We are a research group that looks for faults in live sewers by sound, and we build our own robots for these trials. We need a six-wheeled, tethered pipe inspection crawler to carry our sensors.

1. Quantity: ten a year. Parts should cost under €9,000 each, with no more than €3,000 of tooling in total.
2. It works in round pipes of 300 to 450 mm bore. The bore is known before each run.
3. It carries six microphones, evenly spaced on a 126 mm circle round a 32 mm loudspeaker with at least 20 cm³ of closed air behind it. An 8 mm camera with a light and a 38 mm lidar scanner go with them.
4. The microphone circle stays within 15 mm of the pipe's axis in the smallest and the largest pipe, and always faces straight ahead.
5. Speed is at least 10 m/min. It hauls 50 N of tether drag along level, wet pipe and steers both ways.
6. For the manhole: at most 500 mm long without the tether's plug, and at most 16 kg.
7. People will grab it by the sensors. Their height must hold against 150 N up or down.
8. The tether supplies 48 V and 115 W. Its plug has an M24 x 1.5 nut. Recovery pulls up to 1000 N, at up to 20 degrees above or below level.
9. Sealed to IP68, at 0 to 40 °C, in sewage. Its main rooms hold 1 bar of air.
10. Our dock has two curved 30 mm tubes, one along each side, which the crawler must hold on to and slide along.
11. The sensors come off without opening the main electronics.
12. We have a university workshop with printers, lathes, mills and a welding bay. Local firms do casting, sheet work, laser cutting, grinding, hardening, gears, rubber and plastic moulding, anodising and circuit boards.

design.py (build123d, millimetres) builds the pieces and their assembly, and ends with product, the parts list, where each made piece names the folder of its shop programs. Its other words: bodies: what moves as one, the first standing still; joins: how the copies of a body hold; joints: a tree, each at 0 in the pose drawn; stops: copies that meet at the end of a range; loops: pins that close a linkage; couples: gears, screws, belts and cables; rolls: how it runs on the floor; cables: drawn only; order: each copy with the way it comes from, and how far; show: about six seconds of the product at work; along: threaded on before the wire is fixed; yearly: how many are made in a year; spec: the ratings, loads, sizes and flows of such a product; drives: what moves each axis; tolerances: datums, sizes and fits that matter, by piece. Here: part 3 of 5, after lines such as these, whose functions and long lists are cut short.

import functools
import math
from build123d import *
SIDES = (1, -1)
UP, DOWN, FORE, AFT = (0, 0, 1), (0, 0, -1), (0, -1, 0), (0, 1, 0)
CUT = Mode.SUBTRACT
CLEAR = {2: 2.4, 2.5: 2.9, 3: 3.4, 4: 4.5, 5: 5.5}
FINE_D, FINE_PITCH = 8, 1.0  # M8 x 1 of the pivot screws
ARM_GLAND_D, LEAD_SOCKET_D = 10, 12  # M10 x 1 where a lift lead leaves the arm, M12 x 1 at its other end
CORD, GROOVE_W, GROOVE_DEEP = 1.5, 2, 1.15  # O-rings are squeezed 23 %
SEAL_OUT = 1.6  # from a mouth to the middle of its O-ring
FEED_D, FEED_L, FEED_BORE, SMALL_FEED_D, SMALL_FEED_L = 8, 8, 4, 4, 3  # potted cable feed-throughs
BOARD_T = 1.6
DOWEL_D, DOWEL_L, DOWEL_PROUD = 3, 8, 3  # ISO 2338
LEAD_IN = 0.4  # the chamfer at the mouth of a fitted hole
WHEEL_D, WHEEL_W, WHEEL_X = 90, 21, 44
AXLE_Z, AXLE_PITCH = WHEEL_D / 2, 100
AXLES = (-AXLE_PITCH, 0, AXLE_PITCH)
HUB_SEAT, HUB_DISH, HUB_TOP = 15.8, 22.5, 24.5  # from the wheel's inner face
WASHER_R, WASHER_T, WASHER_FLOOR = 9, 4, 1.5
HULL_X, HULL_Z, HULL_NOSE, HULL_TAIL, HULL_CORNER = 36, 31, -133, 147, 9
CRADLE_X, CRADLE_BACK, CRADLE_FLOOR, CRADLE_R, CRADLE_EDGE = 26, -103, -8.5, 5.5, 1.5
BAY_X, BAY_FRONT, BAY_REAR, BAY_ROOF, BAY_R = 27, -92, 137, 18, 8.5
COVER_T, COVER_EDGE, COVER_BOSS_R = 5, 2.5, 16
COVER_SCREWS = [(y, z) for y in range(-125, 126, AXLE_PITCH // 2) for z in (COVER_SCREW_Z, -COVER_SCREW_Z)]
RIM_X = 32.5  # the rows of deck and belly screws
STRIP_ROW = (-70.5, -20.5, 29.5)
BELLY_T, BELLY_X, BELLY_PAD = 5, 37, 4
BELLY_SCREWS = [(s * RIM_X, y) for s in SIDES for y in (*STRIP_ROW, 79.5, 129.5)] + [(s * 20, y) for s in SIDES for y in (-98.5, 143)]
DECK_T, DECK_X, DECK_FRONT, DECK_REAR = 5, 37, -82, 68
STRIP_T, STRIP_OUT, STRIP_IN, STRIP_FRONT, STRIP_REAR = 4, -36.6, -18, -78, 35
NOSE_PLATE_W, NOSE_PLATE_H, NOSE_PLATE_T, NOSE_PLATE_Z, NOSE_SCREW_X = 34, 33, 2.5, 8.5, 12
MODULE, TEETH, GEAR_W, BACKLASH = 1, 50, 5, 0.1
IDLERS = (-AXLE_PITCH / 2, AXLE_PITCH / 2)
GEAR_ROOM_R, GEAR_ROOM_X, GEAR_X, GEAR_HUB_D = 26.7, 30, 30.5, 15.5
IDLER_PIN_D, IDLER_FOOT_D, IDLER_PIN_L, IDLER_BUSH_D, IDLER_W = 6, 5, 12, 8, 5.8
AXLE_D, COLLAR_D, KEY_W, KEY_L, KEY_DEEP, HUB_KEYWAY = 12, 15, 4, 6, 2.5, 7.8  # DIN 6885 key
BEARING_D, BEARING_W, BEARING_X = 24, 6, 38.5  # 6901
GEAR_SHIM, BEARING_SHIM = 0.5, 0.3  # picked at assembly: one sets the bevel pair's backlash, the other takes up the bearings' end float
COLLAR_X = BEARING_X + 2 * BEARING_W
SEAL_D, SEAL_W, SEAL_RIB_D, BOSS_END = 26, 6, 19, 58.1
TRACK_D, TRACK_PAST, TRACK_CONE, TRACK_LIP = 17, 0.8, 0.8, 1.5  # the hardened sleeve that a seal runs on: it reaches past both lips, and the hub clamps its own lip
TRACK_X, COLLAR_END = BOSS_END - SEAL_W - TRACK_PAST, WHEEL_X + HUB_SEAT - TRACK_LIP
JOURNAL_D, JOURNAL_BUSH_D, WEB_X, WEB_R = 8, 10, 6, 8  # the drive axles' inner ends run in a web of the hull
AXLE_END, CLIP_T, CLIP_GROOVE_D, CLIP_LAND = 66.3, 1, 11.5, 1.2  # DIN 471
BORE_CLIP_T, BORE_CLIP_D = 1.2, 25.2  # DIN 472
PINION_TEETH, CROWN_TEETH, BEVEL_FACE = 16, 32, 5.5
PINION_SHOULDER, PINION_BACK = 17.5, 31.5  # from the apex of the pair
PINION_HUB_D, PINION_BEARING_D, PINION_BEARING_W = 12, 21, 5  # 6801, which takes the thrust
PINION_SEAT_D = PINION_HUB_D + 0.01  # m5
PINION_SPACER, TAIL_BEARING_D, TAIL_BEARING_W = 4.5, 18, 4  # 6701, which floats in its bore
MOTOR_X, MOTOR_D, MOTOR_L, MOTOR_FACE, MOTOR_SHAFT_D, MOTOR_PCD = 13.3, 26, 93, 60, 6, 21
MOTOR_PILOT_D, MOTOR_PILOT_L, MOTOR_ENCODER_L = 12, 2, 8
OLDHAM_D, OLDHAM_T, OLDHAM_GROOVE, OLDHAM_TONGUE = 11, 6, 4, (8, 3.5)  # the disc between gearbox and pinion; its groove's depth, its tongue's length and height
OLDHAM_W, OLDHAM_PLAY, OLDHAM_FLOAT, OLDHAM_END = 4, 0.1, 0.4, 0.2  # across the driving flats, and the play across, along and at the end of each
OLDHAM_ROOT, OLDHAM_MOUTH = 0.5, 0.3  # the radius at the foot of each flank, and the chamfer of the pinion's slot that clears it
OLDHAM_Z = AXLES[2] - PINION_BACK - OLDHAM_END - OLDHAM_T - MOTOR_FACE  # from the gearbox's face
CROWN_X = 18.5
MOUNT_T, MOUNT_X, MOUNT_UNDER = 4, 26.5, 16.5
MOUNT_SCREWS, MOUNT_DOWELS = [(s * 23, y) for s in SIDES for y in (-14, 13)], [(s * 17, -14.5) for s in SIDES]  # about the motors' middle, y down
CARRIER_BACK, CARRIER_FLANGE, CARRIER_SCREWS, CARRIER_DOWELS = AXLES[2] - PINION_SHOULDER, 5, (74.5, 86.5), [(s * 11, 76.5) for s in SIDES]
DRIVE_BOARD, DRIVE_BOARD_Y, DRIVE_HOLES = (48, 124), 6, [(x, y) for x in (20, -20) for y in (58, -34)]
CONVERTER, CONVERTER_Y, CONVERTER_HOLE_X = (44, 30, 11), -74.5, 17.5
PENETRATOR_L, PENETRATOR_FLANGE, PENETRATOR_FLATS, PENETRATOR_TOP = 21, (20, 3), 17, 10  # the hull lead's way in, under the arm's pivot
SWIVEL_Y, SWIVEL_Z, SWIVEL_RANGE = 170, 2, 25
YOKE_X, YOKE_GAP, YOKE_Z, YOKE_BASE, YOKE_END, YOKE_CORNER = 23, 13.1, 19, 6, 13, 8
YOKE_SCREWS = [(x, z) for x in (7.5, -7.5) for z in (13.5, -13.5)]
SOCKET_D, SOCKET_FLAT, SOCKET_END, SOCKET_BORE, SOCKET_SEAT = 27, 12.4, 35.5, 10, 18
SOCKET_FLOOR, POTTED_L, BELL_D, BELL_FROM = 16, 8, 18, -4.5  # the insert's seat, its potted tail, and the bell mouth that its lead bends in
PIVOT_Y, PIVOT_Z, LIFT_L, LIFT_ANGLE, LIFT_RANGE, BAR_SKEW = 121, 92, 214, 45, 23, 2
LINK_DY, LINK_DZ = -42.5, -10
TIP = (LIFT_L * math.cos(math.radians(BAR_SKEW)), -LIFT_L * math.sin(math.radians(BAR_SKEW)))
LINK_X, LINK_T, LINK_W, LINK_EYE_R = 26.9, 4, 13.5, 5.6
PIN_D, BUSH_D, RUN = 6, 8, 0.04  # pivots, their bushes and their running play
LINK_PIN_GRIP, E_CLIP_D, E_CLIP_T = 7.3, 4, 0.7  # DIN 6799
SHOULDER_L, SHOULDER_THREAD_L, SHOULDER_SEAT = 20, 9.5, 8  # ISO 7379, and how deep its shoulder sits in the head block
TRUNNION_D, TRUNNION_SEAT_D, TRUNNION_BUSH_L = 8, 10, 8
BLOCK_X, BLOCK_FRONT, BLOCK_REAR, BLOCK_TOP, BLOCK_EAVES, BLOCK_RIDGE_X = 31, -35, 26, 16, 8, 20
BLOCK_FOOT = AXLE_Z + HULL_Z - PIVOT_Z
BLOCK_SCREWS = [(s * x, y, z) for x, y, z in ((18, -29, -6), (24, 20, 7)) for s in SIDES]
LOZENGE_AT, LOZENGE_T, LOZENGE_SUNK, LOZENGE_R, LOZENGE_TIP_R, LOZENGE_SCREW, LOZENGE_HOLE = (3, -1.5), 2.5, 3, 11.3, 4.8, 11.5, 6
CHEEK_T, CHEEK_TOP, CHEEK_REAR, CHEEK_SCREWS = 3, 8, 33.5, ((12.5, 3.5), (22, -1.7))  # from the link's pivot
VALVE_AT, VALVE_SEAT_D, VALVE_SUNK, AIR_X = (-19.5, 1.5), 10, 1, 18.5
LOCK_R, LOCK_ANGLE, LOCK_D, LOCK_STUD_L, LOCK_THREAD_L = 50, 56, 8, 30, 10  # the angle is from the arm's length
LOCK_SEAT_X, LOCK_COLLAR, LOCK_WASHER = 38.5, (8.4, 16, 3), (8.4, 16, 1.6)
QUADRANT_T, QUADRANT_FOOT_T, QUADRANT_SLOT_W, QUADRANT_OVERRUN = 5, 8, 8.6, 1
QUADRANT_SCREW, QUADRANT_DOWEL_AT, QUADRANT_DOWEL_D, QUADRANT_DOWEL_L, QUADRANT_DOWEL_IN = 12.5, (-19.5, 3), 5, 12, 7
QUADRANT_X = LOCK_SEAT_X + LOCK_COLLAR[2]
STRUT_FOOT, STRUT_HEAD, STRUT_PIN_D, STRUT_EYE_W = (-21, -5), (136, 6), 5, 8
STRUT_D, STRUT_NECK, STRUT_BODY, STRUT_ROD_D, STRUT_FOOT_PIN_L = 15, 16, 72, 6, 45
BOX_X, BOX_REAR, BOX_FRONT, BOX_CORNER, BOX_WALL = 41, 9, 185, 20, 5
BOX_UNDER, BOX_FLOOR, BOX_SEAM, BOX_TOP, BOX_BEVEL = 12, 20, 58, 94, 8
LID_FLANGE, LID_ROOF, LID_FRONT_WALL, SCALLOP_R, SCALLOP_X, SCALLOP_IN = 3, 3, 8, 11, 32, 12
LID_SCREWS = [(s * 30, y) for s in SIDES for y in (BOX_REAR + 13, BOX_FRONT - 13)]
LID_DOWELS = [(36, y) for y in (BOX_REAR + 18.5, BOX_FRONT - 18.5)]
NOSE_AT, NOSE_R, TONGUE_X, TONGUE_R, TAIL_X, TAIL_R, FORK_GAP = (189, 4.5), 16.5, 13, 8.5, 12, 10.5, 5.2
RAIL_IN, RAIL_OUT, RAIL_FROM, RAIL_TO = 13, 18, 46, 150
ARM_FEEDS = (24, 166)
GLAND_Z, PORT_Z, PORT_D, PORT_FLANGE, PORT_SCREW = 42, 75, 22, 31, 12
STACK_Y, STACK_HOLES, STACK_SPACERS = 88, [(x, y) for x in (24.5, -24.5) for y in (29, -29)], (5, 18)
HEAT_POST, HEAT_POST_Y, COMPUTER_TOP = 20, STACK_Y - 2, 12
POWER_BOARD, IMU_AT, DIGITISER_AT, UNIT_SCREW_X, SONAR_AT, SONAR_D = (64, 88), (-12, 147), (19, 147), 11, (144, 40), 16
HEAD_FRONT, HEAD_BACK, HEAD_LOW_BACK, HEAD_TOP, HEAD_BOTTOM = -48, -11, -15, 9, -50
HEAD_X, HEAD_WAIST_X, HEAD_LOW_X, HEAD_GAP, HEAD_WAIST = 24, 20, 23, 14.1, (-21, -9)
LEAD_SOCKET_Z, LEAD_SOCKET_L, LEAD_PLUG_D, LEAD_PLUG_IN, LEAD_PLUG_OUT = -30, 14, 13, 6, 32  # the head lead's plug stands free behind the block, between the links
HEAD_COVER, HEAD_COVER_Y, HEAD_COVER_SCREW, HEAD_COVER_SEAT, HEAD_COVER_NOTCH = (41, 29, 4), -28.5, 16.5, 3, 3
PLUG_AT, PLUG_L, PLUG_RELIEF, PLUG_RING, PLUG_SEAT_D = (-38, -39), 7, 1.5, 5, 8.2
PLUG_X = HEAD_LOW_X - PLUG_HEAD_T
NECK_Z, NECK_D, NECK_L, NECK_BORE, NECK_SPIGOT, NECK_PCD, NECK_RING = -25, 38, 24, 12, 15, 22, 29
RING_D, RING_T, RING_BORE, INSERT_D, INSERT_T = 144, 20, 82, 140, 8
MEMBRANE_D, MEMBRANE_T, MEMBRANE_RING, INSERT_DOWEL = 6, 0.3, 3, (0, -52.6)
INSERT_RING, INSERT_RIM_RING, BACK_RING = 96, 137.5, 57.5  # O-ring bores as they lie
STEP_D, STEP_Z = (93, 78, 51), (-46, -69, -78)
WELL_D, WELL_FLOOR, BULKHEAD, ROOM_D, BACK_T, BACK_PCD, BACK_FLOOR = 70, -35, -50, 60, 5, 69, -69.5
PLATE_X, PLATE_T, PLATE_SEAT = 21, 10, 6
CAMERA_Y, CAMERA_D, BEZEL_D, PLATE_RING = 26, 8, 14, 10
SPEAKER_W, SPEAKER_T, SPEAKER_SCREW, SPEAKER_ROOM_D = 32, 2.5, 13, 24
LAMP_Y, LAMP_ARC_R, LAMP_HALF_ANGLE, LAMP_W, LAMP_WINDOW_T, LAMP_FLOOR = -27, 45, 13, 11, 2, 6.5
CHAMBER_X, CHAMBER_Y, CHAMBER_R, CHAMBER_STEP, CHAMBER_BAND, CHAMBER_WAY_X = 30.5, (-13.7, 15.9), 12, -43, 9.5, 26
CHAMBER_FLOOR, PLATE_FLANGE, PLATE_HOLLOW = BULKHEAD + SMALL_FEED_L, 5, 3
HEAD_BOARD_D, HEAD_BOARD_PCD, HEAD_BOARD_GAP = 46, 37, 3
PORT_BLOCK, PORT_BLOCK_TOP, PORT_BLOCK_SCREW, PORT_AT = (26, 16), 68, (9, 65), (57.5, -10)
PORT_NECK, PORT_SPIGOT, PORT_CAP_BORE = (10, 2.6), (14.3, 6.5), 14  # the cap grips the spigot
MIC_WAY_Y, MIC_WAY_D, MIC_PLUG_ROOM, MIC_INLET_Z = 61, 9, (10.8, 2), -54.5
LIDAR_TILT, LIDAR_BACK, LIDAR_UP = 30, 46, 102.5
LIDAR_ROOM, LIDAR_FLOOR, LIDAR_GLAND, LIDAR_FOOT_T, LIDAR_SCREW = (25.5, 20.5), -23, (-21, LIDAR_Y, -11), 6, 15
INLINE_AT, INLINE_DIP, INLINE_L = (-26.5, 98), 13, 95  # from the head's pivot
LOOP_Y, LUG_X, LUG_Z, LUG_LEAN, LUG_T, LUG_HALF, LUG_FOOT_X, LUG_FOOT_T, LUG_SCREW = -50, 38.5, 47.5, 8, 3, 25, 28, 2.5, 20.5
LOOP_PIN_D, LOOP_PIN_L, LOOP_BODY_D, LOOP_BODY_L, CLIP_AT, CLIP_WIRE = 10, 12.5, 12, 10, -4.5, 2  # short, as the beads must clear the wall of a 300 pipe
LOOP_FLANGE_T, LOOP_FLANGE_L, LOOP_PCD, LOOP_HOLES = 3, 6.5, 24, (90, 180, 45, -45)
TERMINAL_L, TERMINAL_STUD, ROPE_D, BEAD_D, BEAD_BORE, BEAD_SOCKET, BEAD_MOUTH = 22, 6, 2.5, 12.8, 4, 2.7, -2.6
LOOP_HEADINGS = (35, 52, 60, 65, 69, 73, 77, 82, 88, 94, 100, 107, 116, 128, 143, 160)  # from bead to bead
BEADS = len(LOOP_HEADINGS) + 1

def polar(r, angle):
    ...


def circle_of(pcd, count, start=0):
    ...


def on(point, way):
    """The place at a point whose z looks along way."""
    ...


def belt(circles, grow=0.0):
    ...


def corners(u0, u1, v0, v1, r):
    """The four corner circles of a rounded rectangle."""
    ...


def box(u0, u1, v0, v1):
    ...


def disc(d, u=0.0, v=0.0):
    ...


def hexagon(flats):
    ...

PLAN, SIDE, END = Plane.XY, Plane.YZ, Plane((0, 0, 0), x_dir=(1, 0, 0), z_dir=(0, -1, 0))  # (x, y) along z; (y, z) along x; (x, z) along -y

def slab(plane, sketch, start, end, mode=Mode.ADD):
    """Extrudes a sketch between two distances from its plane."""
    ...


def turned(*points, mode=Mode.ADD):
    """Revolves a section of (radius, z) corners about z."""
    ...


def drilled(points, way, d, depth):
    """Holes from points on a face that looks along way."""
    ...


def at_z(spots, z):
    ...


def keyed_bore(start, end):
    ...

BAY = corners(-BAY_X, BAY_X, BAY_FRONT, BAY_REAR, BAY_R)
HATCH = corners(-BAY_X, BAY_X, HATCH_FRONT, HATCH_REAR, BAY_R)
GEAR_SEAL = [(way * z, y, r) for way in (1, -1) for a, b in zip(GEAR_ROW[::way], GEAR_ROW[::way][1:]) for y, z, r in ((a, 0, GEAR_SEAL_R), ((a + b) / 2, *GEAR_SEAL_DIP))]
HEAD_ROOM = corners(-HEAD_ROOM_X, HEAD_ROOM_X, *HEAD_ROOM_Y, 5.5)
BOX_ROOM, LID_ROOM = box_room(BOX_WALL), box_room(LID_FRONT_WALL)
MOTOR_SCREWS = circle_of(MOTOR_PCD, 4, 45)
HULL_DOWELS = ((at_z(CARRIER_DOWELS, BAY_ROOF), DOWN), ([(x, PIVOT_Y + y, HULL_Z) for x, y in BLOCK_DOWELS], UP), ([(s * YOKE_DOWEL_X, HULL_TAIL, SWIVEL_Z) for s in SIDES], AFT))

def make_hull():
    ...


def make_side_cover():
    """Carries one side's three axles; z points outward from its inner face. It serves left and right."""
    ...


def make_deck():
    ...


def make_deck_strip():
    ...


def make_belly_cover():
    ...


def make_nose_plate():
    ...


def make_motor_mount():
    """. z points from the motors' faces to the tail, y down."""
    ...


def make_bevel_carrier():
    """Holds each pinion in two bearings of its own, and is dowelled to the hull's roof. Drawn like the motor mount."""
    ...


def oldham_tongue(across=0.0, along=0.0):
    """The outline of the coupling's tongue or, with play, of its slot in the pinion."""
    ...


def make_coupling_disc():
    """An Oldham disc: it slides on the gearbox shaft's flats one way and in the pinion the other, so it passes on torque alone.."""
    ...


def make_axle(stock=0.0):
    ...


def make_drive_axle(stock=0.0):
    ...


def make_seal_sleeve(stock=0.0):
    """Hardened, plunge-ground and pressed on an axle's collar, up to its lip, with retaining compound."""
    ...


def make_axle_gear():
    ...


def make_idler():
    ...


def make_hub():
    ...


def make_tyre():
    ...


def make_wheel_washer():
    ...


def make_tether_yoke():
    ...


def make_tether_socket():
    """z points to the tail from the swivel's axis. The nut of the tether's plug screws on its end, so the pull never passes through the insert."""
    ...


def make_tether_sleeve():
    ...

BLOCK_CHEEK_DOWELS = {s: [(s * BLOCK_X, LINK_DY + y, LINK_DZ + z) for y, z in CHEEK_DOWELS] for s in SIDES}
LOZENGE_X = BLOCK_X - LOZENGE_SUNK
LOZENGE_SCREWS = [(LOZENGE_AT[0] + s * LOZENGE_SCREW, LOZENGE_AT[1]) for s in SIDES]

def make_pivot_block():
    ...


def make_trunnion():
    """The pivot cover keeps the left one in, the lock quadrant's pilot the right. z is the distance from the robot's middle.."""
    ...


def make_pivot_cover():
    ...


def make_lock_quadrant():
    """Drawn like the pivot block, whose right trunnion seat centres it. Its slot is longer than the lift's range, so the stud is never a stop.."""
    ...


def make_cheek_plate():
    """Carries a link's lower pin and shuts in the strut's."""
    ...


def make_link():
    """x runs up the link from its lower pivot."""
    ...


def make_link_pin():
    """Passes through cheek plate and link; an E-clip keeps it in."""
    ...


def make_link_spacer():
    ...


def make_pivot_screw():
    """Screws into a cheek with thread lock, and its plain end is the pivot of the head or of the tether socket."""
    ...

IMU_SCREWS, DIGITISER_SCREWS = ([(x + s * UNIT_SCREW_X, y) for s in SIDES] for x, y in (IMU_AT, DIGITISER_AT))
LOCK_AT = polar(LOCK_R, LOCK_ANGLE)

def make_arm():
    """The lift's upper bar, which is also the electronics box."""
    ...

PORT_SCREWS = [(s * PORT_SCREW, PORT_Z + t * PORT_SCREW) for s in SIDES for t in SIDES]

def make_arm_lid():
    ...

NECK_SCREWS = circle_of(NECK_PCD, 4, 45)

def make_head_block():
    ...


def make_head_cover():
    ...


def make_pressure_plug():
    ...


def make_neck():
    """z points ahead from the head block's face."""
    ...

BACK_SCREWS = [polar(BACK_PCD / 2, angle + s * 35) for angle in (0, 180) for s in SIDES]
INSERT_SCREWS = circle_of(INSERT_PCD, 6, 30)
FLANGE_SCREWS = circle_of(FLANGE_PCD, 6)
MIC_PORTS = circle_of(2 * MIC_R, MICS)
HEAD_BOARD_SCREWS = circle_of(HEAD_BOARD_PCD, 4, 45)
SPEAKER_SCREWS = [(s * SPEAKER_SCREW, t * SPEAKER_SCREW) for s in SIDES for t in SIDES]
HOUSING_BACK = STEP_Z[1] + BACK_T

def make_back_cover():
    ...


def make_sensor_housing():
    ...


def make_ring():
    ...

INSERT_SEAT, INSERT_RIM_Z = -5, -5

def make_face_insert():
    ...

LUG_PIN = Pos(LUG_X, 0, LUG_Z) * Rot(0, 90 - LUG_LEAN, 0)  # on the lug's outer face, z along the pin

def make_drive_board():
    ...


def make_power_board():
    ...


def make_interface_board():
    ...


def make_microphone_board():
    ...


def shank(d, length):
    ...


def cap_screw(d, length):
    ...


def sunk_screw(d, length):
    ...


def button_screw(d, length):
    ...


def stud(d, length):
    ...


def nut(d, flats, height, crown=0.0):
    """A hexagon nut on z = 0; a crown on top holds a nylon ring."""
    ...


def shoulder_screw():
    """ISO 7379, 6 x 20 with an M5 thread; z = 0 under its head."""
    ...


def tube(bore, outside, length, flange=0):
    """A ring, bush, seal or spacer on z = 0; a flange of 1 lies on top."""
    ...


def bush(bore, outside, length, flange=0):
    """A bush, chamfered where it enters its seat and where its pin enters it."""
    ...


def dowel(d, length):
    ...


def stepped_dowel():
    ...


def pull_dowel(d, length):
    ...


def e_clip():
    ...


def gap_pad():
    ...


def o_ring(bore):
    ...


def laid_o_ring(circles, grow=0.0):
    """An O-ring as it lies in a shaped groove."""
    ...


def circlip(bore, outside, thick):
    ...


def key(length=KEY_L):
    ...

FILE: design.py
def bevel_teeth(teeth, mate):
    """Straight bevel teeth on their root cone, the apex at the origin and the wheel toward +z; the first tooth is on +x."""
    cone, reach = math.atan2(teeth, mate), MODULE * math.hypot(teeth, mate) / 2
    small = 1 - BEVEL_FACE / reach
    at = lambda rise, f=1.0: (f * (reach * math.sin(cone) + rise * math.cos(cone)), f * (reach * math.cos(cone) - rise * math.sin(cone)))
    pitch_r = reach * math.tan(cone)
    base_r = pitch_r * math.cos(math.radians(20))
    involute = lambda r: math.tan(math.acos(min(base_r / r, 1))) - math.acos(min(base_r / r, 1))
    half = lambda rise: (pitch_r + rise) * ((math.pi * MODULE / 2 - 1.5 * BACKLASH) / 2 / pitch_r + involute(pitch_r) - involute(pitch_r + rise))
    rises = [MODULE * h for h in (-1.5, -0.5, 0, 0.5, 1)]
    section = lambda f: Face(Wire.make_polygon([(at(h, f)[0], way * half(h) * f, at(h, f)[1]) for way in SIDES for h in rises[::way]]))
    tooth = Solid.make_loft([section(small + 0.01).outer_wire(), section(0.985).outer_wire()], ruled=True)
    return [Rot(0, 0, 360 * k / teeth) * tooth for k in range(teeth)], at(-1.25 * MODULE, small), at(-1.25 * MODULE), at(-2 * MODULE)


def crown_wheel():
    teeth, toe, heel, back = bevel_teeth(CROWN_TEETH, PINION_TEETH)
    front, end = CROWN_X - MOTOR_X, GEAR_X - MOTOR_X
    with BuildPart() as wheel:
        turned((0, front), (9.5, front), (9.5, toe[1]), toe, heel, back, (11, back[1]), (11, end), (0, end))
        add(teeth)
        keyed_bore(0, end)
    return wheel.part


def pinion():
    teeth, toe, heel, _ = bevel_teeth(PINION_TEETH, CROWN_TEETH)
    hub = PINION_SEAT_D / 2
    with BuildPart() as wheel:
        turned((0, toe[1]), toe, heel, (heel[0], PINION_SHOULDER), (hub, PINION_SHOULDER), (hub, PINION_BACK - 0.4), (hub - 0.4, PINION_BACK), (0, PINION_BACK))
        add([Rot(0, 0, 180 / PINION_TEETH) * tooth for tooth in teeth])
        slab(PLAN, oldham_tongue(OLDHAM_PLAY, OLDHAM_FLOAT), PINION_BACK - OLDHAM_TONGUE[1] - OLDHAM_END, PINION_BACK, CUT)
        chamfer(wheel.faces().filter_by(Plane.XY).sort_by(Axis.Z)[-1].inner_wires().edges(), OLDHAM_MOUTH)
    return wheel.part


def gearmotor():
    """z points along the shaft from the gearbox's face."""
    r, bore, pilot, tail = MOTOR_D / 2, MOTOR_SHAFT_D / 2 + 0.05, MOTOR_PILOT_D / 2 - 0.02, -MOTOR_L - MOTOR_ENCODER_L
    with BuildPart() as case:
        turned((bore, MOTOR_PILOT_L), (pilot, MOTOR_PILOT_L), (pilot, 0), (r, 0), (r, -36), (r - 0.3, -36), (r - 0.3, -MOTOR_L), (8, -MOTOR_L), (8, tail), (0, tail), (0, -10), (bore, -10))
        drilled(at_z(MOTOR_SCREWS, 0), UP, 3, 5.5)
    return case.part


def motor_shaft():
    with BuildPart() as shaft:
        slab(PLAN, disc(MOTOR_SHAFT_D), -9.9, MOTOR_PILOT_L)
        slab(PLAN, disc(MOTOR_SHAFT_D) & box(-MOTOR_SHAFT_D, MOTOR_SHAFT_D, -OLDHAM_W / 2, OLDHAM_W / 2), MOTOR_PILOT_L, OLDHAM_Z + OLDHAM_GROOVE - OLDHAM_END)
        chamfer(shaft.edges().group_by(Axis.Z)[-1], LEAD_IN)
    return shaft.part


def converter():
    width, length, height = CONVERTER
    with BuildPart() as brick:
        slab(PLAN, belt(corners(-width / 2, width / 2, -length / 2, length / 2, 2)), 0, height)
        drilled([(s * CONVERTER_HOLE_X, 0, height) for s in SIDES], UP, CLEAR[3], height)
    return brick.part


def tether_connector():
    """The tether's plug seals in its mouth, where a key finds the poles; its back is potted round its lead."""
    r, tail, mouth = SOCKET_SEAT / 2 - 0.03, SOCKET_BORE / 2 - 0.03, SOCKET_END - 10
    with BuildPart() as insert:
        turned((0, SOCKET_FLOOR - POTTED_L), (tail, SOCKET_FLOOR - POTTED_L), (tail, SOCKET_FLOOR), (r, SOCKET_FLOOR), (r, SOCKET_END), (8, SOCKET_END), (7.5, SOCKET_END - 1), (7.5, mouth), (0, mouth))
        slab(PLAN, box(-1, 1, 6.3, 8), mouth, mouth + 6)
        for spot in [(0, 0), *circle_of(9, 6)]:
            slab(PLAN, disc(1.5, *spot), mouth, mouth + 5)
    return insert.part


def lead_socket():
    """A bulkhead socket; z = 0 under its flange."""
    with BuildPart() as socket:
        turned((0, -LEAD_SOCKET_L), (5, -LEAD_SOCKET_L), (5, -8), (LEAD_SOCKET_D / 2, -7.5), (LEAD_SOCKET_D / 2, 0), (8, 0), (8, 2), (4.5, 2), (4.5, -LEAD_PLUG_IN), (0, -LEAD_PLUG_IN))
        slab(PLAN, disc(17) - box(-7, 7, -9, 9), 0.5, 2, CUT)
    return socket.part


def lead_plug():
    """Drawn like its socket; pulling its ribbed sleeve lets it go."""
    r = LEAD_PLUG_D / 2
    with BuildPart() as plug:
        turned((0, 0.1 - LEAD_PLUG_IN), (4.48, 0.1 - LEAD_PLUG_IN), (4.48, 2), (r - 0.5, 2), (r - 0.5, 19), (5, 19), (5, 24), (3.5, 24), (2.5, LEAD_PLUG_OUT), (0, LEAD_PLUG_OUT))
        knurled(LEAD_PLUG_D, 6, 17, 16)
    return plug.part


def penetrator():
    """Moulded on the hull lead; z = 0 under its flange, where its O-ring lies."""
    across, thick = PENETRATOR_FLANGE
    with BuildPart() as body:
        turned(*shank(LEAD_SOCKET_D, PENETRATOR_L), (LEAD_SOCKET_D / 2, 0), (across / 2, 0), (across / 2, thick), (4, thick), (2.5, PENETRATOR_TOP), (0, PENETRATOR_TOP))
        slab(PLAN, disc(across + 1) - box(-PENETRATOR_FLATS / 2, PENETRATOR_FLATS / 2, -across, across), 0, thick, CUT)
    return body.part


def fill_valve():
    with BuildPart() as valve:
        turned((0, -4.5), (2.5, -4.5), (2.5, 0), (VALVE_SEAT_D / 2 - 0.2, 0), (VALVE_SEAT_D / 2 - 0.2, 1.5), (2.6, 1.5), (2.2, 3), (2.2, 6.5), (0, 6.5))
        drilled([(0, s * 3.6, 1.5) for s in SIDES], UP, 1.5, 1)
        slab(PLAN, hexagon(2.5), 4.5, 6.5, CUT)
    return valve.part


def strut_eye():
    slab(SIDE, disc(10), -STRUT_EYE_W / 2, STRUT_EYE_W / 2)
    slab(SIDE, disc(STRUT_PIN_D + 0.06), -STRUT_EYE_W / 2, STRUT_EYE_W / 2, CUT)


def strut_cylinder():
    """z points along the strut from its eye."""
    r, end = STRUT_D / 2, STRUT_NECK + STRUT_BODY
    with BuildPart() as cylinder:
        turned((0, 3), (3.8, 3), (3.8, STRUT_NECK), (r, STRUT_NECK, 2), (r, end, 2), (STRUT_ROD_D / 2 + 0.03, end), (STRUT_ROD_D / 2 + 0.03, STRUT_NECK + 4), (0, STRUT_NECK + 4))
        strut_eye()
    return cylinder.part


def strut_rod():
    with BuildPart() as rod:
        turned((0, 3), (3.8, 3), (3.8, 14), (STRUT_ROD_D / 2, 14), (STRUT_ROD_D / 2, 85), (0, 85))
        strut_eye()
    return rod.part


def computer():
    """A single-board computer of 85 x 56 with its audio converter, on holes 58 x 49."""
    with BuildPart() as unit:
        slab(PLAN, belt(corners(-28, 28, -32.5, 52.5, 3)), 0, BOARD_T)
        slab(PLAN, box(-26, 26, 35, 54), BOARD_T, 16)
        slab(PLAN, box(-18, 18, -24, 20), BOARD_T, COMPUTER_TOP)
        drilled(at_z(STACK_HOLES, BOARD_T), UP, 2.7, BOARD_T)
    return unit.part


def floor_unit(height):
    """A small cased unit with two ears."""
    with BuildPart() as unit:
        slab(PLAN, belt(corners(-14.5, 14.5, -7, 7, 2)), 0, 2)
        slab(PLAN, box(-7.5, 7.5, -7, 7), 0, height)
        drilled([(s * UNIT_SCREW_X, 0, 2) for s in SIDES], UP, CLEAR[2.5], 2)
    return unit.part


def side_sonar():
    with BuildPart() as unit:
        turned((0, -11), (SONAR_D / 2 - 0.03, -11), (SONAR_D / 2 - 0.03, 0), (10, 0), (10, 1.5), (6, 1.5), (6, 1), (0, 1))
    return unit.part


GLAND_L = 13.5


@functools.cache
def gland(d, flats, bore):
    with BuildPart() as body:
        turned((0, -5), (d / 2, -5), (d / 2, GLAND_L - 2), (flats / 2 - 0.7, GLAND_L - 2), (3.5, GLAND_L), (0, GLAND_L))
        slab(PLAN, hexagon(flats), 0, 3)
        slab(PLAN, hexagon(flats), 5.5, GLAND_L - 2)
        slab(PLAN, disc(bore), -5, GLAND_L, CUT)
    return body.part


def knurled(d, start, end, count, groove=1.0):
    slab(PLAN, disc(d) - [disc(groove, *spot) for spot in circle_of(d + groove / 5, count)], start, end)

def service_socket():
    with BuildPart() as socket:
        slab(PLAN, belt(corners(-PORT_FLANGE / 2, PORT_FLANGE / 2, -PORT_FLANGE / 2, PORT_FLANGE / 2, 3)), 0, 2.5)
        slab(PLAN, disc(PORT_D - 0.2), -14, 6)
        knurled(26, 6, 14, 40)
        turned((0, 14), (12.4, 14), (11.6, 15), (2.5, 15), (2.5, 17), (0, 17))
        drilled([(x, z - PORT_Z, 2.5) for x, z in PORT_SCREWS], UP, CLEAR[3], 2.5)
    return socket.part


def cap_chain():
    """The ball chain from the rivet of the service socket's cap to its flange."""
    balls = [Vector(p) for p in ((0, 5.2, 16.3), (0.4, 8.2, 16.3), (1, 11.2, 16.3), (1.8, 14, 15.2), (2.6, 14.3, 12.3), (3.4, 14.2, 9.4), (4.2, 14.1, 6.6), (5, 13.8, 3.7))]
    with BuildPart() as chain:
        slab(PLAN, disc(7.6) + box(-1.3, 1.3, 0, 5) - disc(5), 15, 16.6)
        with Locations(*balls):
            Sphere(1.2)
        for a, b in zip(balls, balls[1:]):
            slab(Plane(a, z_dir=b - a), disc(0.8), 0, (b - a).length)
    return chain.part


def inline_socket():
    """The lidar's half of the in-line connector, with its cap hanging open; z runs along the lead, y is down."""
    with BuildPart() as half:
        turned((0, 0), (7.8, 0, 4), (7.8, 22), (6.8, 22), (7.3, 42), (7.3, 50), (0, 50))
        knurled(17.5, 10, 21, 10, 2.4)
        slab(PLAN, hexagon(16.5), 42, 47)
        slab(PLAN, disc(16.4) + box(-1, 1, -15, 12), 48, 50)
        cap = Plane((0, 18, 54), z_dir=(-0.8, 0, -0.6))
        slab(cap, disc(17.5) - [disc(4, *spot) for spot in circle_of(20, 8)], -4, 4)
        slab(cap, disc(13.5), 0, 4, CUT)
        slab(cap, disc(8), -2, 4, CUT)
    return half.part


def inline_plug():
    with BuildPart() as half:
        turned((0, 50), (6.5, 50), (6.5, 77), (7.6, 77), (7.6, INLINE_L, 3), (0, INLINE_L))
        knurled(16.5, 55, 68, 10, 2.4)
        knurled(16.8, 81, 91, 10, 2.4)
    return half.part


def port_socket():
    """A small panel socket: a neck for the strap of its cap, then the spigot that the cap goes over."""
    (neck, land), (spigot, length) = PORT_NECK, PORT_SPIGOT
    top = land + length
    with BuildPart() as socket:
        turned((0, -4), (FINE_D / 2, -4), (FINE_D / 2, 0), (neck / 2, 0), (neck / 2, land), (spigot / 2, land), (spigot / 2, top - 1), (spigot / 2 - 0.6, top), (4, top), (4, land), (0, land))
        for spot in circle_of(4.4, 5):
            slab(PLAN, disc(1, *spot), land, top - 2)
    return socket.part


def port_cap():
    """It stands open on its strap."""
    neck, land = PORT_NECK
    with BuildPart() as cap:
        slab(PLAN, disc(neck + 4.5) - disc(neck - 0.3), 0.1, land - 0.1)
        path = Wire([Edge.make_spline([(-1, 6, land / 2), (-2.5, 11.5, land / 2), (-7, 19.5, -2), (-12, 32.5, -1.5), (-13.5, 41.5, 1.5)], tangents=[(-0.2, 1, 0), (-0.1, 1, 0.3)])])
        sweep(Plane(path @ 0, z_dir=path % 0) * disc(2.2), path)
        face = Plane((-13.5, 45.5, 1.5), z_dir=(0.8, 0, 0.6))
        slab(face, disc(18), -0.5, 8)
        slab(face, disc(19), -1, 1.5)
        slab(face, disc(PORT_CAP_BORE), 2, 8, CUT)
    return cap.part


def loudspeaker():
    with BuildPart() as unit:
        slab(PLAN, belt(corners(-SPEAKER_W / 2, SPEAKER_W / 2, -SPEAKER_W / 2, SPEAKER_W / 2, 3)), 0, SPEAKER_T)
        turned((0, -7), (10, -7), (10, 0), (14.2, 0), (14.2, 5, 2), (10, 5, 2), (10, SPEAKER_T), (0, SPEAKER_T))
        turned((0, 0.5), (6, 1, 12), (9.5, SPEAKER_T), (9.5, 6), (0, 6), mode=CUT)
        drilled(at_z(SPEAKER_SCREWS, SPEAKER_T), UP, CLEAR[2], SPEAKER_T)
    return unit.part


def camera():
    with BuildPart() as unit:
        turned((0, 0), (CAMERA_D / 2 - 0.03, 0), (CAMERA_D / 2 - 0.03, PLATE_T), (2.5, PLATE_T), (2, PLATE_T + 0.5), (0, PLATE_T + 0.6))
    return unit.part


LIDAR_BASE, LIDAR_SOCKET = 15, (-19, -6, 6)


def lidar():
    with BuildPart() as unit:
        slab(PLAN, belt(corners(-19, 19, -19, 19, 3)), 0, LIDAR_BASE)
        turned((0, 0), (17.5, 0), (17.5, 33.3, 1), (0, 33.3))
        drilled([(s * LIDAR_SCREW, LIDAR_SCREW, LIDAR_BASE) for s in SIDES], UP, CLEAR[2.5], LIDAR_BASE)
        x, y, z = LIDAR_SOCKET
        slab(SIDE, box(y - 4, y + 4, z - 2, z + 2), x, x + 5, CUT)
    return unit.part


def swage_terminal():
    with BuildPart() as terminal:
        turned((0, -TERMINAL_STUD), (3, -TERMINAL_STUD), (3, 0), (4.2, 0), (4.2, 6), (3.3, 7), (3.3, TERMINAL_L), (0, TERMINAL_L))
        slab(PLAN, hexagon(7), 7, 13)
        slab(PLAN, hexagon(7), 14.5, TERMINAL_L - 1)
        drilled([(0, 0, TERMINAL_L)], UP, ROPE_D + 0.1, 16)
    return terminal.part


def r_clip():
    """Its straight leg lies along x through the pin, its eye toward -x."""
    with BuildLine() as wire:
        FilletPolyline((7, 0), (-9, 0), (-23.5, -3.5), (-23.5, 8), (-8, 2.6), (-4.4, 6.05), (2.8, 6.05), (6, 3.2), radius=[6, 4.5, 4.5, 2, 4, 3])
    path = wire.wire()
    with BuildPart() as clip:
        sweep(Plane(path @ 0, z_dir=path % 0) * disc(CLIP_WIRE), path)
    return clip.part


# ---------------------------------------------------------------- places

HULL = Pos(0, 0, AXLE_Z)
BLOCK = Pos(0, PIVOT_Y, PIVOT_Z)
ARM = BLOCK * Rot(-LIFT_ANGLE - BAR_SKEW, 0, 0) * Rot(0, 0, 180)
HEAD = Pos((ARM * Pos(0, *TIP)).position)
SENSOR = HEAD * Pos(0, HEAD_FRONT - NECK_L + STEP_Z[2], NECK_Z) * Rot(90, 0, 0)
PLATE = SENSOR * Pos(0, 0, WELL_FLOOR)
LIDAR = Pos(SENSOR.position) * Pos(0, LIDAR_BACK, LIDAR_UP) * Rot(LIDAR_TILT, 0, 0)
INLINE = HEAD * Pos(0, *INLINE_AT) * Rot(-90 - INLINE_DIP, 0, 0) * Rot(0, 0, 180)
SWIVEL = HULL * Pos(0, SWIVEL_Y, SWIVEL_Z)
SOCKET = SWIVEL * Rot(-90, 0, 0)
MOUNT = HULL * Pos(0, MOTOR_FACE, 0) * Rot(-90, 0, 0)
BELLY = HULL * Pos(0, 0, -HULL_Z)
DECK = HULL * Pos(0, 0, HULL_Z)
LINK_FOOT = BLOCK * Pos(0, LINK_DY, LINK_DZ)
CHEEK_X, SHOULDER_X = BLOCK_X, HEAD_WAIST_X - SHOULDER_SEAT + SHOULDER_L
DRIVE_PCB = BELLY * Pos(0, DRIVE_BOARD_Y, BELLY_PAD)
POWER_PCB = ARM * Pos(0, STACK_Y, BOX_FLOOR + STACK_SPACERS[0])
COMPUTER = POWER_PCB * Pos(0, 0, BOARD_T + STACK_SPACERS[1])
HEAD_PCB = SENSOR * Pos(0, 0, BULKHEAD - HEAD_BOARD_GAP) * Rot(0, 180, 0)
MIC_PCB = SENSOR * Pos(0, 0, -INSERT_T) * Rot(0, 180, 0)
LAMP_PCB = PLATE * Pos(0, 0, PLATE_T - LAMP_FLOOR)
PORT_BASE = SENSOR * Pos(0, 0, -RING_T)
PORT = PORT_BASE * Pos(PORT_BLOCK[0] / 2, *PORT_AT) * Rot(0, 90, 0)
SERVICE = ARM * Pos(0, BOX_FRONT, PORT_Z) * Rot(-90, 0, 0)
PENETRATOR = HULL * Pos(0, PIVOT_Y, HULL_Z)
LEAD_SOCKET = HEAD * Pos(0, HEAD_LOW_BACK, LEAD_SOCKET_Z) * Rot(-90, 0, 0)
PINIONS = [HULL * Pos(s * MOTOR_X, AXLES[2], 0) * Rot(90, 0, 0) for s in SIDES]
WHEELS = [(s, y) for s in SIDES for y in AXLES]
IDLER_SPOTS = [(s, y) for s in SIDES for y in IDLERS]


def side(s, x, y=0.0, z=0.0):
    """A place on the left (1) or right (-1), x from the middle, whose z looks outward."""
    return Pos(s * x, y, z) * Rot(0, 90 * s, 0)


def flat_side(s, x, thick):
    """The place of a plate drawn in (y, z), lying between x and x + thick on that side."""
    return Pos(x if s > 0 else -x - thick, 0, 0) * SIDE.location


def point(place, x=0.0, y=0.0, z=0.0):
    return (place * Pos(x, y, z)).position


def way(place, x=0.0, y=0.0, z=1.0):
    return point(place, x, y, z) - place.position


STRUT_LOW, STRUT_HIGH = point(BLOCK, 0, *STRUT_FOOT), point(ARM, 0, *STRUT_HEAD)
STRUT_WAY = (STRUT_HIGH - STRUT_LOW).normalized()
TAIL_BEARING_Z = PINION_SHOULDER + PINION_BEARING_W + PINION_SPACER


def lug_place(s):
    return HULL * Pos(0, LOOP_Y, 0) * Rot(0, 0, 90 - 90 * s)


def flange_place(s):
    """The flange's holes are symmetric about one line, so it serves both sides."""
    along = Vector(0, *polar(1, 0 if s > 0 else LOOP_HOLES[0] + LOOP_HOLES[2]))
    return ARM * Plane((s * BOX_X, *NOSE_AT), x_dir=along, z_dir=(s, 0, 0)).location


def terminal_places(s):
    return lug_place(s) * LUG_PIN * Pos(0, 0, LOOP_BODY_L), flange_place(-s) * Pos(0, 0, LOOP_FLANGE_L)


def bead_places(s):
    """The beads of one loop, from the deck to the arm: z points to the next bead, y is square to the loop."""
    start, end = (point(place, 0, 0, TERMINAL_L + BEAD_D / 2 + 0.3) for place in terminal_places(s))
    steps = [Vector(*polar(1, heading)) for heading in LOOP_HEADINGS]
    whole = sum(steps, Vector())
    along = (end - start).normalized()
    normal = Vector(s, 0, 0).cross(along).normalized()
    lay = lambda v: (along * v.dot(whole) + along.cross(normal) * v.cross(whole).Z) * ((end - start).length / whole.length**2)
    centres = [start + lay(sum(steps[:k], Vector())) for k in range(BEADS)]
    ways = [*map(lay, steps), Vector(-s, 0, 0) - normal * normal.dot(Vector(-s, 0, 0))]
    return [Plane(centre, x_dir=normal.cross(towards), z_dir=towards).location for centre, towards in zip(centres, ways)]


def screws(place, points, towards, screw):
    return [place * on(p, towards) * screw for p in points]


def dowels(place, points, towards):
    return screws(place, points, towards, Pos(0, 0, DOWEL_PROUD - DOWEL_L) * dowel(DOWEL_D, DOWEL_L))


def both(places, piece):
    return [place * piece for place in places]


if __name__ == "__main__":
    hull_seal, lift_bush, feed_through = laid_o_ring(GEAR_SEAL), bush(PIN_D, BUSH_D, LINK_T), tube(FEED_BORE, FEED_D - 0.06, FEED_L)
    plain_axle, drive_axle, valve, cable_gland = make_axle(), make_drive_axle(), fill_valve(), gland(8, 11, 4.6)
    wheel_places = lambda x: [HULL * side(s, x, y) for s, y in WHEELS]
    assembly = Compound(children=[
        HULL * make_hull(),  # Hull-1
        *[pin for points, towards in HULL_DOWELS for pin in dowels(HULL, points, towards)],  # Hull dowel
        HULL * side(1, -WEB_X, AXLES[2]) * bush(JOURNAL_D, JOURNAL_BUSH_D, 2 * WEB_X),  # Web bush-1
        *both([HULL * side(s, HULL_X) for s in SIDES], make_side_cover()),  # Side cover
        *both([HULL * side(s, HULL_X + GROOVE_DEEP - CORD / 2) for s in SIDES], hull_seal),  # Side cover O-ring
        *[HULL * side(s, HULL_X + COVER_T, y, z) * sunk_screw(3, 10) for s in SIDES for y, z in COVER_SCREWS],  # Side cover screw
        *both([HULL * side(s, 0, y) for s in SIDES for y in AXLES[:2]], plain_axle),  # Axle
        *both([HULL * side(s, 0, AXLES[2]) for s in SIDES], drive_axle),  # Drive axle
        *both([p for pair in zip(wheel_places(BEARING_X), wheel_places(BEARING_X + BEARING_W)) for p in pair], tube(AXLE_D, 15.8, BEARING_W)),  # Bearing inner ring
        *both([p for pair in zip(wheel_places(BEARING_X), wheel_places(BEARING_X + BEARING_W)) for p in pair], tube(16.3, BEARING_D, BEARING_W)),  # Bearing outer ring
        *both(wheel_places(COLLAR_X), tube(17, BEARING_D - 0.1, BEARING_SHIM)),  # Bearing shim
        *both(wheel_places(BEARING_X - GEAR_SHIM), tube(AXLE_D + 0.1, 16, GEAR_SHIM)),  # Gear shim
        *both(wheel_places(TRACK_X), make_seal_sleeve()),  # Seal sleeve
        *both(wheel_places(BOSS_END - SEAL_W), tube(TRACK_D - 0.4, SEAL_D, SEAL_W)),  # Axle seal
        *both(wheel_places(BEARING_X - BORE_CLIP_T - 0.05), circlip(21, BORE_CLIP_D - 0.02, BORE_CLIP_T)),  # Bore circlip
        *both(wheel_places(GEAR_X), make_axle_gear()),  # Axle gear
        *both(wheel_places(AXLE_END - KEY_L - 0.2) + [HULL * side(s, GEAR_X, y) for s in SIDES for y in AXLES[:2]], key()),  # Key
        *both([HULL * side(s, CROWN_X, AXLES[2]) for s in SIDES], key(GEAR_X + KEY_L - CROWN_X)),  # Drive key
        *both([HULL * side(s, (CROWN_X if y == AXLES[2] else GEAR_X) - CLIP_T - 0.05, y) for s, y in WHEELS], circlip(CLIP_GROOVE_D + 0.02, 15, CLIP_T)),  # Axle circlip
        *both([HULL * side(s, BAY_X, y) for s, y in IDLER_SPOTS], stepped_dowel()),  # Idler pin
        *both([HULL * side(s, GEAR_X + GEAR_W / 2, y) * Rot(0, 0, 180 / TEETH) for s, y in IDLER_SPOTS], make_idler()),  # Idler gear
        *both([HULL * side(s, GEAR_X, y) for s, y in IDLER_SPOTS], bush(IDLER_PIN_D + RUN, IDLER_BUSH_D, GEAR_W)),  # Idler bush
        *both([HULL * side(s, MOTOR_X, AXLES[2]) for s in SIDES], crown_wheel()),  # Crown wheel
        *both(PINIONS, pinion()),  # Bevel pinion
        *[place * Pos(0, 0, PINION_SHOULDER) * tube(PINION_HUB_D, 14.9, PINION_BEARING_W) for place in PINIONS],  # Pinion bearing inner ring
        *[place * Pos(0, 0, PINION_SHOULDER) * tube(15.4, PINION_BEARING_D, PINION_BEARING_W) for place in PINIONS],  # Pinion bearing outer ring
        *[place * Pos(0, 0, TAIL_BEARING_Z - PINION_SPACER) * tube(PINION_HUB_D + 0.1, 14, PINION_SPACER) for place in PINIONS],  # Pinion spacer
        *[place * Pos(0, 0, TAIL_BEARING_Z) * tube(PINION_HUB_D, 14, TAIL_BEARING_W) for place in PINIONS],  # Tail bearing inner ring
        *[place * Pos(0, 0, TAIL_BEARING_Z) * tube(14.5, TAIL_BEARING_D, TAIL_BEARING_W) for place in PINIONS],  # Tail bearing outer ring
        *both([MOUNT * Pos(s * MOTOR_X, 0, OLDHAM_Z) for s in SIDES], make_coupling_disc()),  # Coupling disc
        MOUNT * make_bevel_carrier(),  # Bevel carrier-1
        *dowels(MOUNT, at_z(MOUNT_DOWELS, MOUNT_T), DOWN),  # Mount dowel
        MOUNT * make_motor_mount(),  # Motor mount-1
        *both([MOUNT * Pos(s * MOTOR_X, 0, 0) for s in SIDES], gearmotor()),  # Gearmotor
        *both([MOUNT * Pos(s * MOTOR_X, 0, 0) for s in SIDES], motor_shaft()),  # Gearmotor shaft
        *screws(MOUNT, [(s * MOTOR_X + u, v, MOUNT_T) for s in SIDES for u, v in MOTOR_SCREWS], UP, sunk_screw(3, 8)),  # Motor screw
        *screws(MOUNT, at_z(MOUNT_SCREWS, 0), DOWN, cap_screw(3, 10)),  # Mount screw
        HULL * on((0, CARRIER_SCREWS[0], -MOUNT_UNDER), DOWN) * cap_screw(4, 40),  # Long carrier screw-1
        HULL * on((0, CARRIER_SCREWS[1], BAY_ROOF - CARRIER_FLANGE), DOWN) * cap_screw(4, 12),  # Short carrier screw-1
        *both(wheel_places(WHEEL_X), make_hub()),  # Hub
        *both(wheel_places(WHEEL_X), make_tyre()),  # Tyre
        *both(wheel_places(WHEEL_X + HUB_DISH), make_wheel_washer()),  # Wheel washer
        *both(wheel_places(WHEEL_X + HUB_DISH + WASHER_FLOOR), button_screw(5, 12)),  # Wheel screw
        BELLY * make_belly_cover(),  # Belly cover-1
        BELLY * Pos(0, 0, CORD / 2 - GROOVE_DEEP) * laid_o_ring(BAY, SEAL_OUT),  # Belly O-ring-1
        *screws(BELLY, at_z(BELLY_SCREWS, -BELLY_T), DOWN, sunk_screw(3, 10)),  # Belly screw
        BELLY * Pos(0, CONVERTER_Y, BELLY_PAD) * converter(),  # Supply converter-1
        *screws(BELLY, [(s * CONVERTER_HOLE_X, CONVERTER_Y, BELLY_PAD + CONVERTER[2]) for s in SIDES], UP, cap_screw(3, 16)),  # Converter screw
        DRIVE_PCB * make_drive_board(),  # Drive board-1
        *screws(DRIVE_PCB, at_z(DRIVE_HOLES, BOARD_T), UP, cap_screw(3, 6)),  # Drive board screw
        DECK * make_deck(),  # Deck cover-1
        DECK * Pos(0, 0, GROOVE_DEEP - CORD / 2) * laid_o_ring(HATCH, SEAL_OUT),  # Deck O-ring-1
        DECK * Pos(0, 0, DECK_T) * make_deck_strip(),  # Deck strip-1
        *screws(DECK, [(RIM_X, y, DECK_T) for y in (*STRIP_ROW, LOOP_Y + LUG_SCREW)] + [(-RIM_X, LOOP_Y + LUG_SCREW, DECK_T)], UP, sunk_screw(3, 10)),  # Deck screw
        *screws(DECK, [(-RIM_X, y, DECK_T + STRIP_T) for y in STRIP_ROW], UP, button_screw(3, 16)),  # Strip screw
        HULL * Pos(0, CRADLE_BACK, NOSE_PLATE_Z) * Rot(90, 0, 0) * make_nose_plate(),  # Nose plate-1
        *screws(HULL, [(s * NOSE_SCREW_X, CRADLE_BACK - NOSE_PLATE_T, NOSE_PLATE_Z) for s in SIDES], FORE, sunk_screw(3, 8)),  # Nose screw
        PENETRATOR * penetrator(),  # Hull penetrator-1
        HULL * on((0, PIVOT_Y, BAY_ROOF), DOWN) * nut(LEAD_SOCKET_D, 18, 6),  # Penetrator nut-1
        LEAD_SOCKET * lead_socket(),  # Lead socket-1
        LEAD_SOCKET * lead_plug(),  # Lead plug-1
        *[ARM * Pos(0, y, BOX_FLOOR) * gland(ARM_GLAND_D, 12, 3.2) for y in ARM_FEEDS],  # Arm gland
        SWIVEL * make_tether_yoke(),  # Tether yoke-1
        *screws(HULL, [(x, HULL_TAIL + YOKE_BASE, SWIVEL_Z + z) for x, z in YOKE_SCREWS], AFT, sunk_screw(4, 10)),  # Yoke screw
        SOCKET * make_tether_socket(),  # Tether socket-1
        HULL * on((0, HULL_TAIL, SWIVEL_Z), AFT) * bush(8.4, SOCKET_BORE, YOKE_BASE),  # Cable bush-1
        SOCKET * make_tether_sleeve(),  # Tether sleeve-1
        SOCKET * tether_connector(),  # Tether connector-1
        *both([SWIVEL * side(s, SOCKET_FLAT + 0.1) for s in SIDES], tube(6.4, 12, 0.5)),  # Wave washer
        *both([SWIVEL * side(s, YOKE_X) for s in SIDES] + [HEAD * side(s, HEAD_X) for s in SIDES], make_pivot_screw()),  # Pivot screw
        BLOCK * make_pivot_block(),  # Pivot block-1
        *screws(BLOCK, BLOCK_SCREWS[:2], UP, cap_screw(4, 16)),  # Front block screw
        *screws(BLOCK, BLOCK_SCREWS[2:], UP, cap_screw(4, 30)),  # Rear block screw
        BLOCK * Pos(AIR_X, VALVE_AT[0], BLOCK_FOOT + GROOVE_DEEP - CORD / 2) * o_ring(3),  # Air way O-ring-1
        *both([BLOCK * side(1, BLOCK_X - VALVE_SUNK, *VALVE_AT), ARM * on((0, BOX_REAR, BOX_SEAM - 10), FORE), HEAD * side(-1, HEAD_LOW_X, *PLUG_AT)], valve),  # Fill valve
        *both([BLOCK * side(s, 0) for s in SIDES], make_trunnion()),  # Trunnion
        *both([BLOCK * side(s, TAIL_X + 1 - TRUNNION_BUSH_L) for s in SIDES], bush(TRUNNION_D, TRUNNION_SEAT_D, TRUNNION_BUSH_L, 15)),  # Trunnion bush
        BLOCK * flat_side(1, LOZENGE_X, LOZENGE_T) * make_pivot_cover(),  # Pivot cover-1
        *[BLOCK * side(1, LOZENGE_X + LOZENGE_T, y, z) * sunk_screw(3, 8) for y, z in LOZENGE_SCREWS],  # Pivot cover screw
        BLOCK * make_lock_quadrant(),  # Lock quadrant-1
        BLOCK * side(-1, BLOCK_X - QUADRANT_DOWEL_IN, *QUADRANT_DOWEL_AT) * dowel(QUADRANT_DOWEL_D, QUADRANT_DOWEL_L),  # Quadrant dowel-1
        *[BLOCK * side(-1, BLOCK_X + QUADRANT_FOOT_T, s * QUADRANT_SCREW) * sunk_screw(5, 16) for s in SIDES],  # Quadrant screw
        ARM * side(1, LOCK_SEAT_X - LOCK_THREAD_L + LOCK_STUD_L, *LOCK_AT) * stud(LOCK_D, LOCK_STUD_L),  # Lock stud-1
        ARM * side(1, LOCK_SEAT_X, *LOCK_AT) * tube(*LOCK_COLLAR),  # Lock collar-1
        ARM * side(1, QUADRANT_X + QUADRANT_T, *LOCK_AT) * tube(*LOCK_WASHER),  # Lock washer-1
        ARM * side(1, QUADRANT_X + QUADRANT_T + LOCK_WASHER[2], *LOCK_AT) * nut(LOCK_D, 13, 6.8, 2.4),  # Lock nut-1
        *both([LINK_FOOT * flat_side(s, CHEEK_X, CHEEK_T) for s in SIDES], make_cheek_plate()),  # Cheek plate
        *[pin for s in SIDES for pin in dowels(BLOCK, BLOCK_CHEEK_DOWELS[s], (s, 0, 0))],  # Cheek dowel
        *[LINK_FOOT * side(s, CHEEK_X + CHEEK_T, y, z) * cap_screw(3, 8) for s in SIDES for y, z in CHEEK_SCREWS],  # Cheek screw
        *both([LINK_FOOT * Rot(180 - LIFT_ANGLE - BAR_SKEW, 0, 0) * Rot(0, 180, 0) * flat_side(-s, LINK_X, LINK_T) for s in SIDES], make_link()),  # Link
        *both([place * side(s, LINK_X) for s in SIDES for place in (LINK_FOOT, HEAD * Pos(0, LINK_DY, LINK_DZ))], lift_bush),  # Link bush
        *both([LINK_FOOT * side(s, CHEEK_X + CHEEK_T) for s in SIDES], make_link_pin()),  # Link pin
        *both([LINK_FOOT * side(s, CHEEK_X + CHEEK_T - LINK_PIN_GRIP - E_CLIP_T - 0.02) * Rot(0, 0, 90 - 90 * s) for s in SIDES], e_clip()),  # Link pin clip
        *both([HEAD * side(s, HEAD_WAIST_X, LINK_DY, LINK_DZ) for s in SIDES], make_link_spacer()),  # Link spacer
        *both([HEAD * side(s, LINK_X + LINK_T + 0.05, LINK_DY, LINK_DZ) for s in SIDES], tube(6.1, 11, SHOULDER_X - LINK_X - LINK_T - 0.1)),  # Thrust washer
        *both([HEAD * side(s, SHOULDER_X, LINK_DY, LINK_DZ) for s in SIDES], shoulder_screw()),  # Shoulder screw
        Plane(STRUT_HIGH, x_dir=(1, 0, 0), z_dir=-STRUT_WAY).location * strut_cylinder(),  # Gas strut-1
        Plane(STRUT_LOW, x_dir=(1, 0, 0), z_dir=STRUT_WAY).location * strut_rod(),  # Gas strut rod-1
        BLOCK * side(1, -BLOCK_X, *STRUT_FOOT) * pull_dowel(STRUT_PIN_D, STRUT_FOOT_PIN_L),  # Strut foot pin-1
        ARM * side(1, -RAIL_OUT, *STRUT_HEAD) * dowel(STRUT_PIN_D, 2 * RAIL_OUT),  # Strut head pin-1
        ARM * make_arm(),  # Arm-1
        ARM * make_arm_lid(),  # Arm lid-1
        *dowels(ARM, at_z(LID_DOWELS, BOX_SEAM), UP),  # Lid dowel
        ARM * Pos(0, 0, BOX_SEAM + CORD / 2 - GROOVE_DEEP) * laid_o_ring(BOX_ROOM, BOX_WALL / 2),  # Arm O-ring-1
        *screws(ARM, at_z(LID_SCREWS, BOX_SEAM + LID_FLANGE), UP, cap_screw(4, 10)),  # Lid screw
        SERVICE * service_socket(),  # Service socket-1
        SERVICE * cap_chain(),  # Cap chain-1
        *screws(ARM, [(x, BOX_FRONT + 2.5, z) for x, z in PORT_SCREWS], AFT, cap_screw(3, 6)),  # Socket screw
        *both([ARM * on((0, BOX_FRONT, GLAND_Z), AFT), LIDAR * on(LIDAR_GLAND, AFT), HULL * on((0, BAY_REAR, SWIVEL_Z), FORE)], cable_gland),  # Gland
        POWER_PCB * make_power_board(),  # Power board-1

        COMPUTER * computer(),  # Computer-1
        COMPUTER * Pos(0, HEAT_POST_Y - STACK_Y, COMPUTER_TOP) * gap_pad(),  # Thermal pad-1
        *[POWER_PCB * Pos(x, y, -STACK_SPACERS[0]) * tube(2.7, 5, STACK_SPACERS[0]) for x, y in STACK_HOLES],  # Short spacer
        *[POWER_PCB * Pos(x, y, BOARD_T) * tube(2.7, 5, STACK_SPACERS[1]) for x, y in STACK_HOLES],  # Long spacer
        *screws(COMPUTER, at_z(STACK_HOLES, BOARD_T), UP, cap_screw(2.5, 30)),  # Stack screw
        ARM * Pos(*IMU_AT, BOX_FLOOR) * floor_unit(9),  # Inertial unit-1
        *screws(ARM, at_z(IMU_SCREWS, BOX_FLOOR + 2), UP, cap_screw(2.5, 6)),  # Inertial unit screw
        ARM * Pos(*DIGITISER_AT, BOX_FLOOR) * floor_unit(7),  # Video digitiser-1
        *screws(ARM, at_z(DIGITISER_SCREWS, BOX_FLOOR + 2), UP, cap_screw(2.5, 6)),  # Digitiser screw
        ARM * side(1, BOX_X, *SONAR_AT) * side_sonar(),  # Side sonar-1
        *both([HEAD * side(s, TONGUE_X - 6) for s in SIDES], bush(PIN_D, BUSH_D, 7, 12)),  # Head bush
        HEAD * make_head_block(),  # Head block-1
        HEAD * Pos(0, 0, HEAD_TOP) * make_head_cover(),  # Head cover-1
        HEAD * Pos(0, 0, HEAD_TOP + GROOVE_DEEP - CORD / 2) * laid_o_ring(HEAD_ROOM, 2.2),  # Head cover O-ring-1
        *screws(HEAD, [(s * HEAD_COVER_SCREW, HEAD_COVER_Y, HEAD_TOP + HEAD_COVER_SEAT) for s in SIDES], UP, button_screw(3, 8)),  # Head cover screw
        HEAD * side(1, PLUG_X, *PLUG_AT) * Rot(0, 0, 40) * make_pressure_plug(),  # Pressure plug-1
        HEAD * side(1, PLUG_X + CORD / 2 - GROOVE_DEEP, *PLUG_AT) * o_ring(PLUG_RING),  # Plug O-ring-1
        HEAD * Pos(0, HEAD_FRONT, NECK_Z) * Rot(90, 0, 0) * make_neck(),  # Neck-1
        *[SENSOR * Pos(0, 0, z) * o_ring(NECK_RING) for z in (STEP_Z[2] - NECK_L + CORD / 2 - GROOVE_DEEP, STEP_Z[2] + GROOVE_DEEP - CORD / 2)],  # Neck O-ring
        *screws(SENSOR, at_z(NECK_SCREWS, BACK_FLOOR), UP, cap_screw(4, 40)),  # Neck screw
        SENSOR * make_back_cover(),  # Back cover-1
        SENSOR * Pos(0, 0, BACK_FLOOR - 6) * tube(10, NECK_BORE, 6),  # Neck cable bush-1
        SENSOR * Pos(0, 0, HOUSING_BACK + 2 + GROOVE_W / 2) * o_ring(BACK_RING),  # Back cover O-ring-1
        *screws(SENSOR, at_z(BACK_SCREWS, STEP_Z[1]), DOWN, sunk_screw(3, 10)),  # Back cover screw
        SENSOR * make_sensor_housing(),  # Sensor housing-1
        HEAD_PCB * make_interface_board(),  # Interface board-1
        *[HEAD_PCB * Pos(x, y, -HEAD_BOARD_GAP) * tube(2.7, 5, HEAD_BOARD_GAP) for x, y in HEAD_BOARD_SCREWS],  # Head spacer
        *screws(HEAD_PCB, at_z(HEAD_BOARD_SCREWS, BOARD_T), UP, cap_screw(2.5, 8)),  # Interface board screw
        SENSOR * make_ring(),  # Ring-1
        SENSOR * on((CHAMBER_WAY_X, 0, CHAMBER_FLOOR), DOWN) * tube(2.2, SMALL_FEED_D - 0.06, SMALL_FEED_L),  # Small feed-through-1
        *both([PORT_BASE * on((-PORT_BLOCK[0] / 2, *PORT_AT), (1, 0, 0)), SENSOR * on((0.4 - STEP_D[1] / 2, 0, MIC_INLET_Z), (1, 0, 0))], feed_through),  # Feed-through
        *dowels(SENSOR, [(*INSERT_DOWEL, -INSERT_T)], UP),  # Insert dowel
        *screws(SENSOR, at_z(FLANGE_SCREWS, -RING_T), DOWN, sunk_screw(2.5, 8)),  # Ring screw
        SENSOR * make_face_insert(),  # Face insert-1
        SENSOR * Pos(0, 0, GROOVE_DEEP - CORD / 2 - INSERT_T) * o_ring(INSERT_RING),  # Insert inner O-ring-1
        SENSOR * Pos(0, 0, INSERT_RIM_Z) * o_ring(INSERT_RIM_RING),  # Insert outer O-ring-1
        *screws(SENSOR, at_z(INSERT_SCREWS, INSERT_SEAT), UP, cap_screw(2.5, 8)),  # Insert screw
        *[SENSOR * Pos(x, y, GROOVE_DEEP - INSERT_T) * tube(0.01, MEMBRANE_D, MEMBRANE_T) for x, y in MIC_PORTS],  # Microphone membrane
        *[SENSOR * Pos(x, y, GROOVE_DEEP / 2 - INSERT_T) * o_ring(MEMBRANE_RING) for x, y in MIC_PORTS],  # Membrane O-ring
        MIC_PCB * make_microphone_board(),  # Microphone board-1
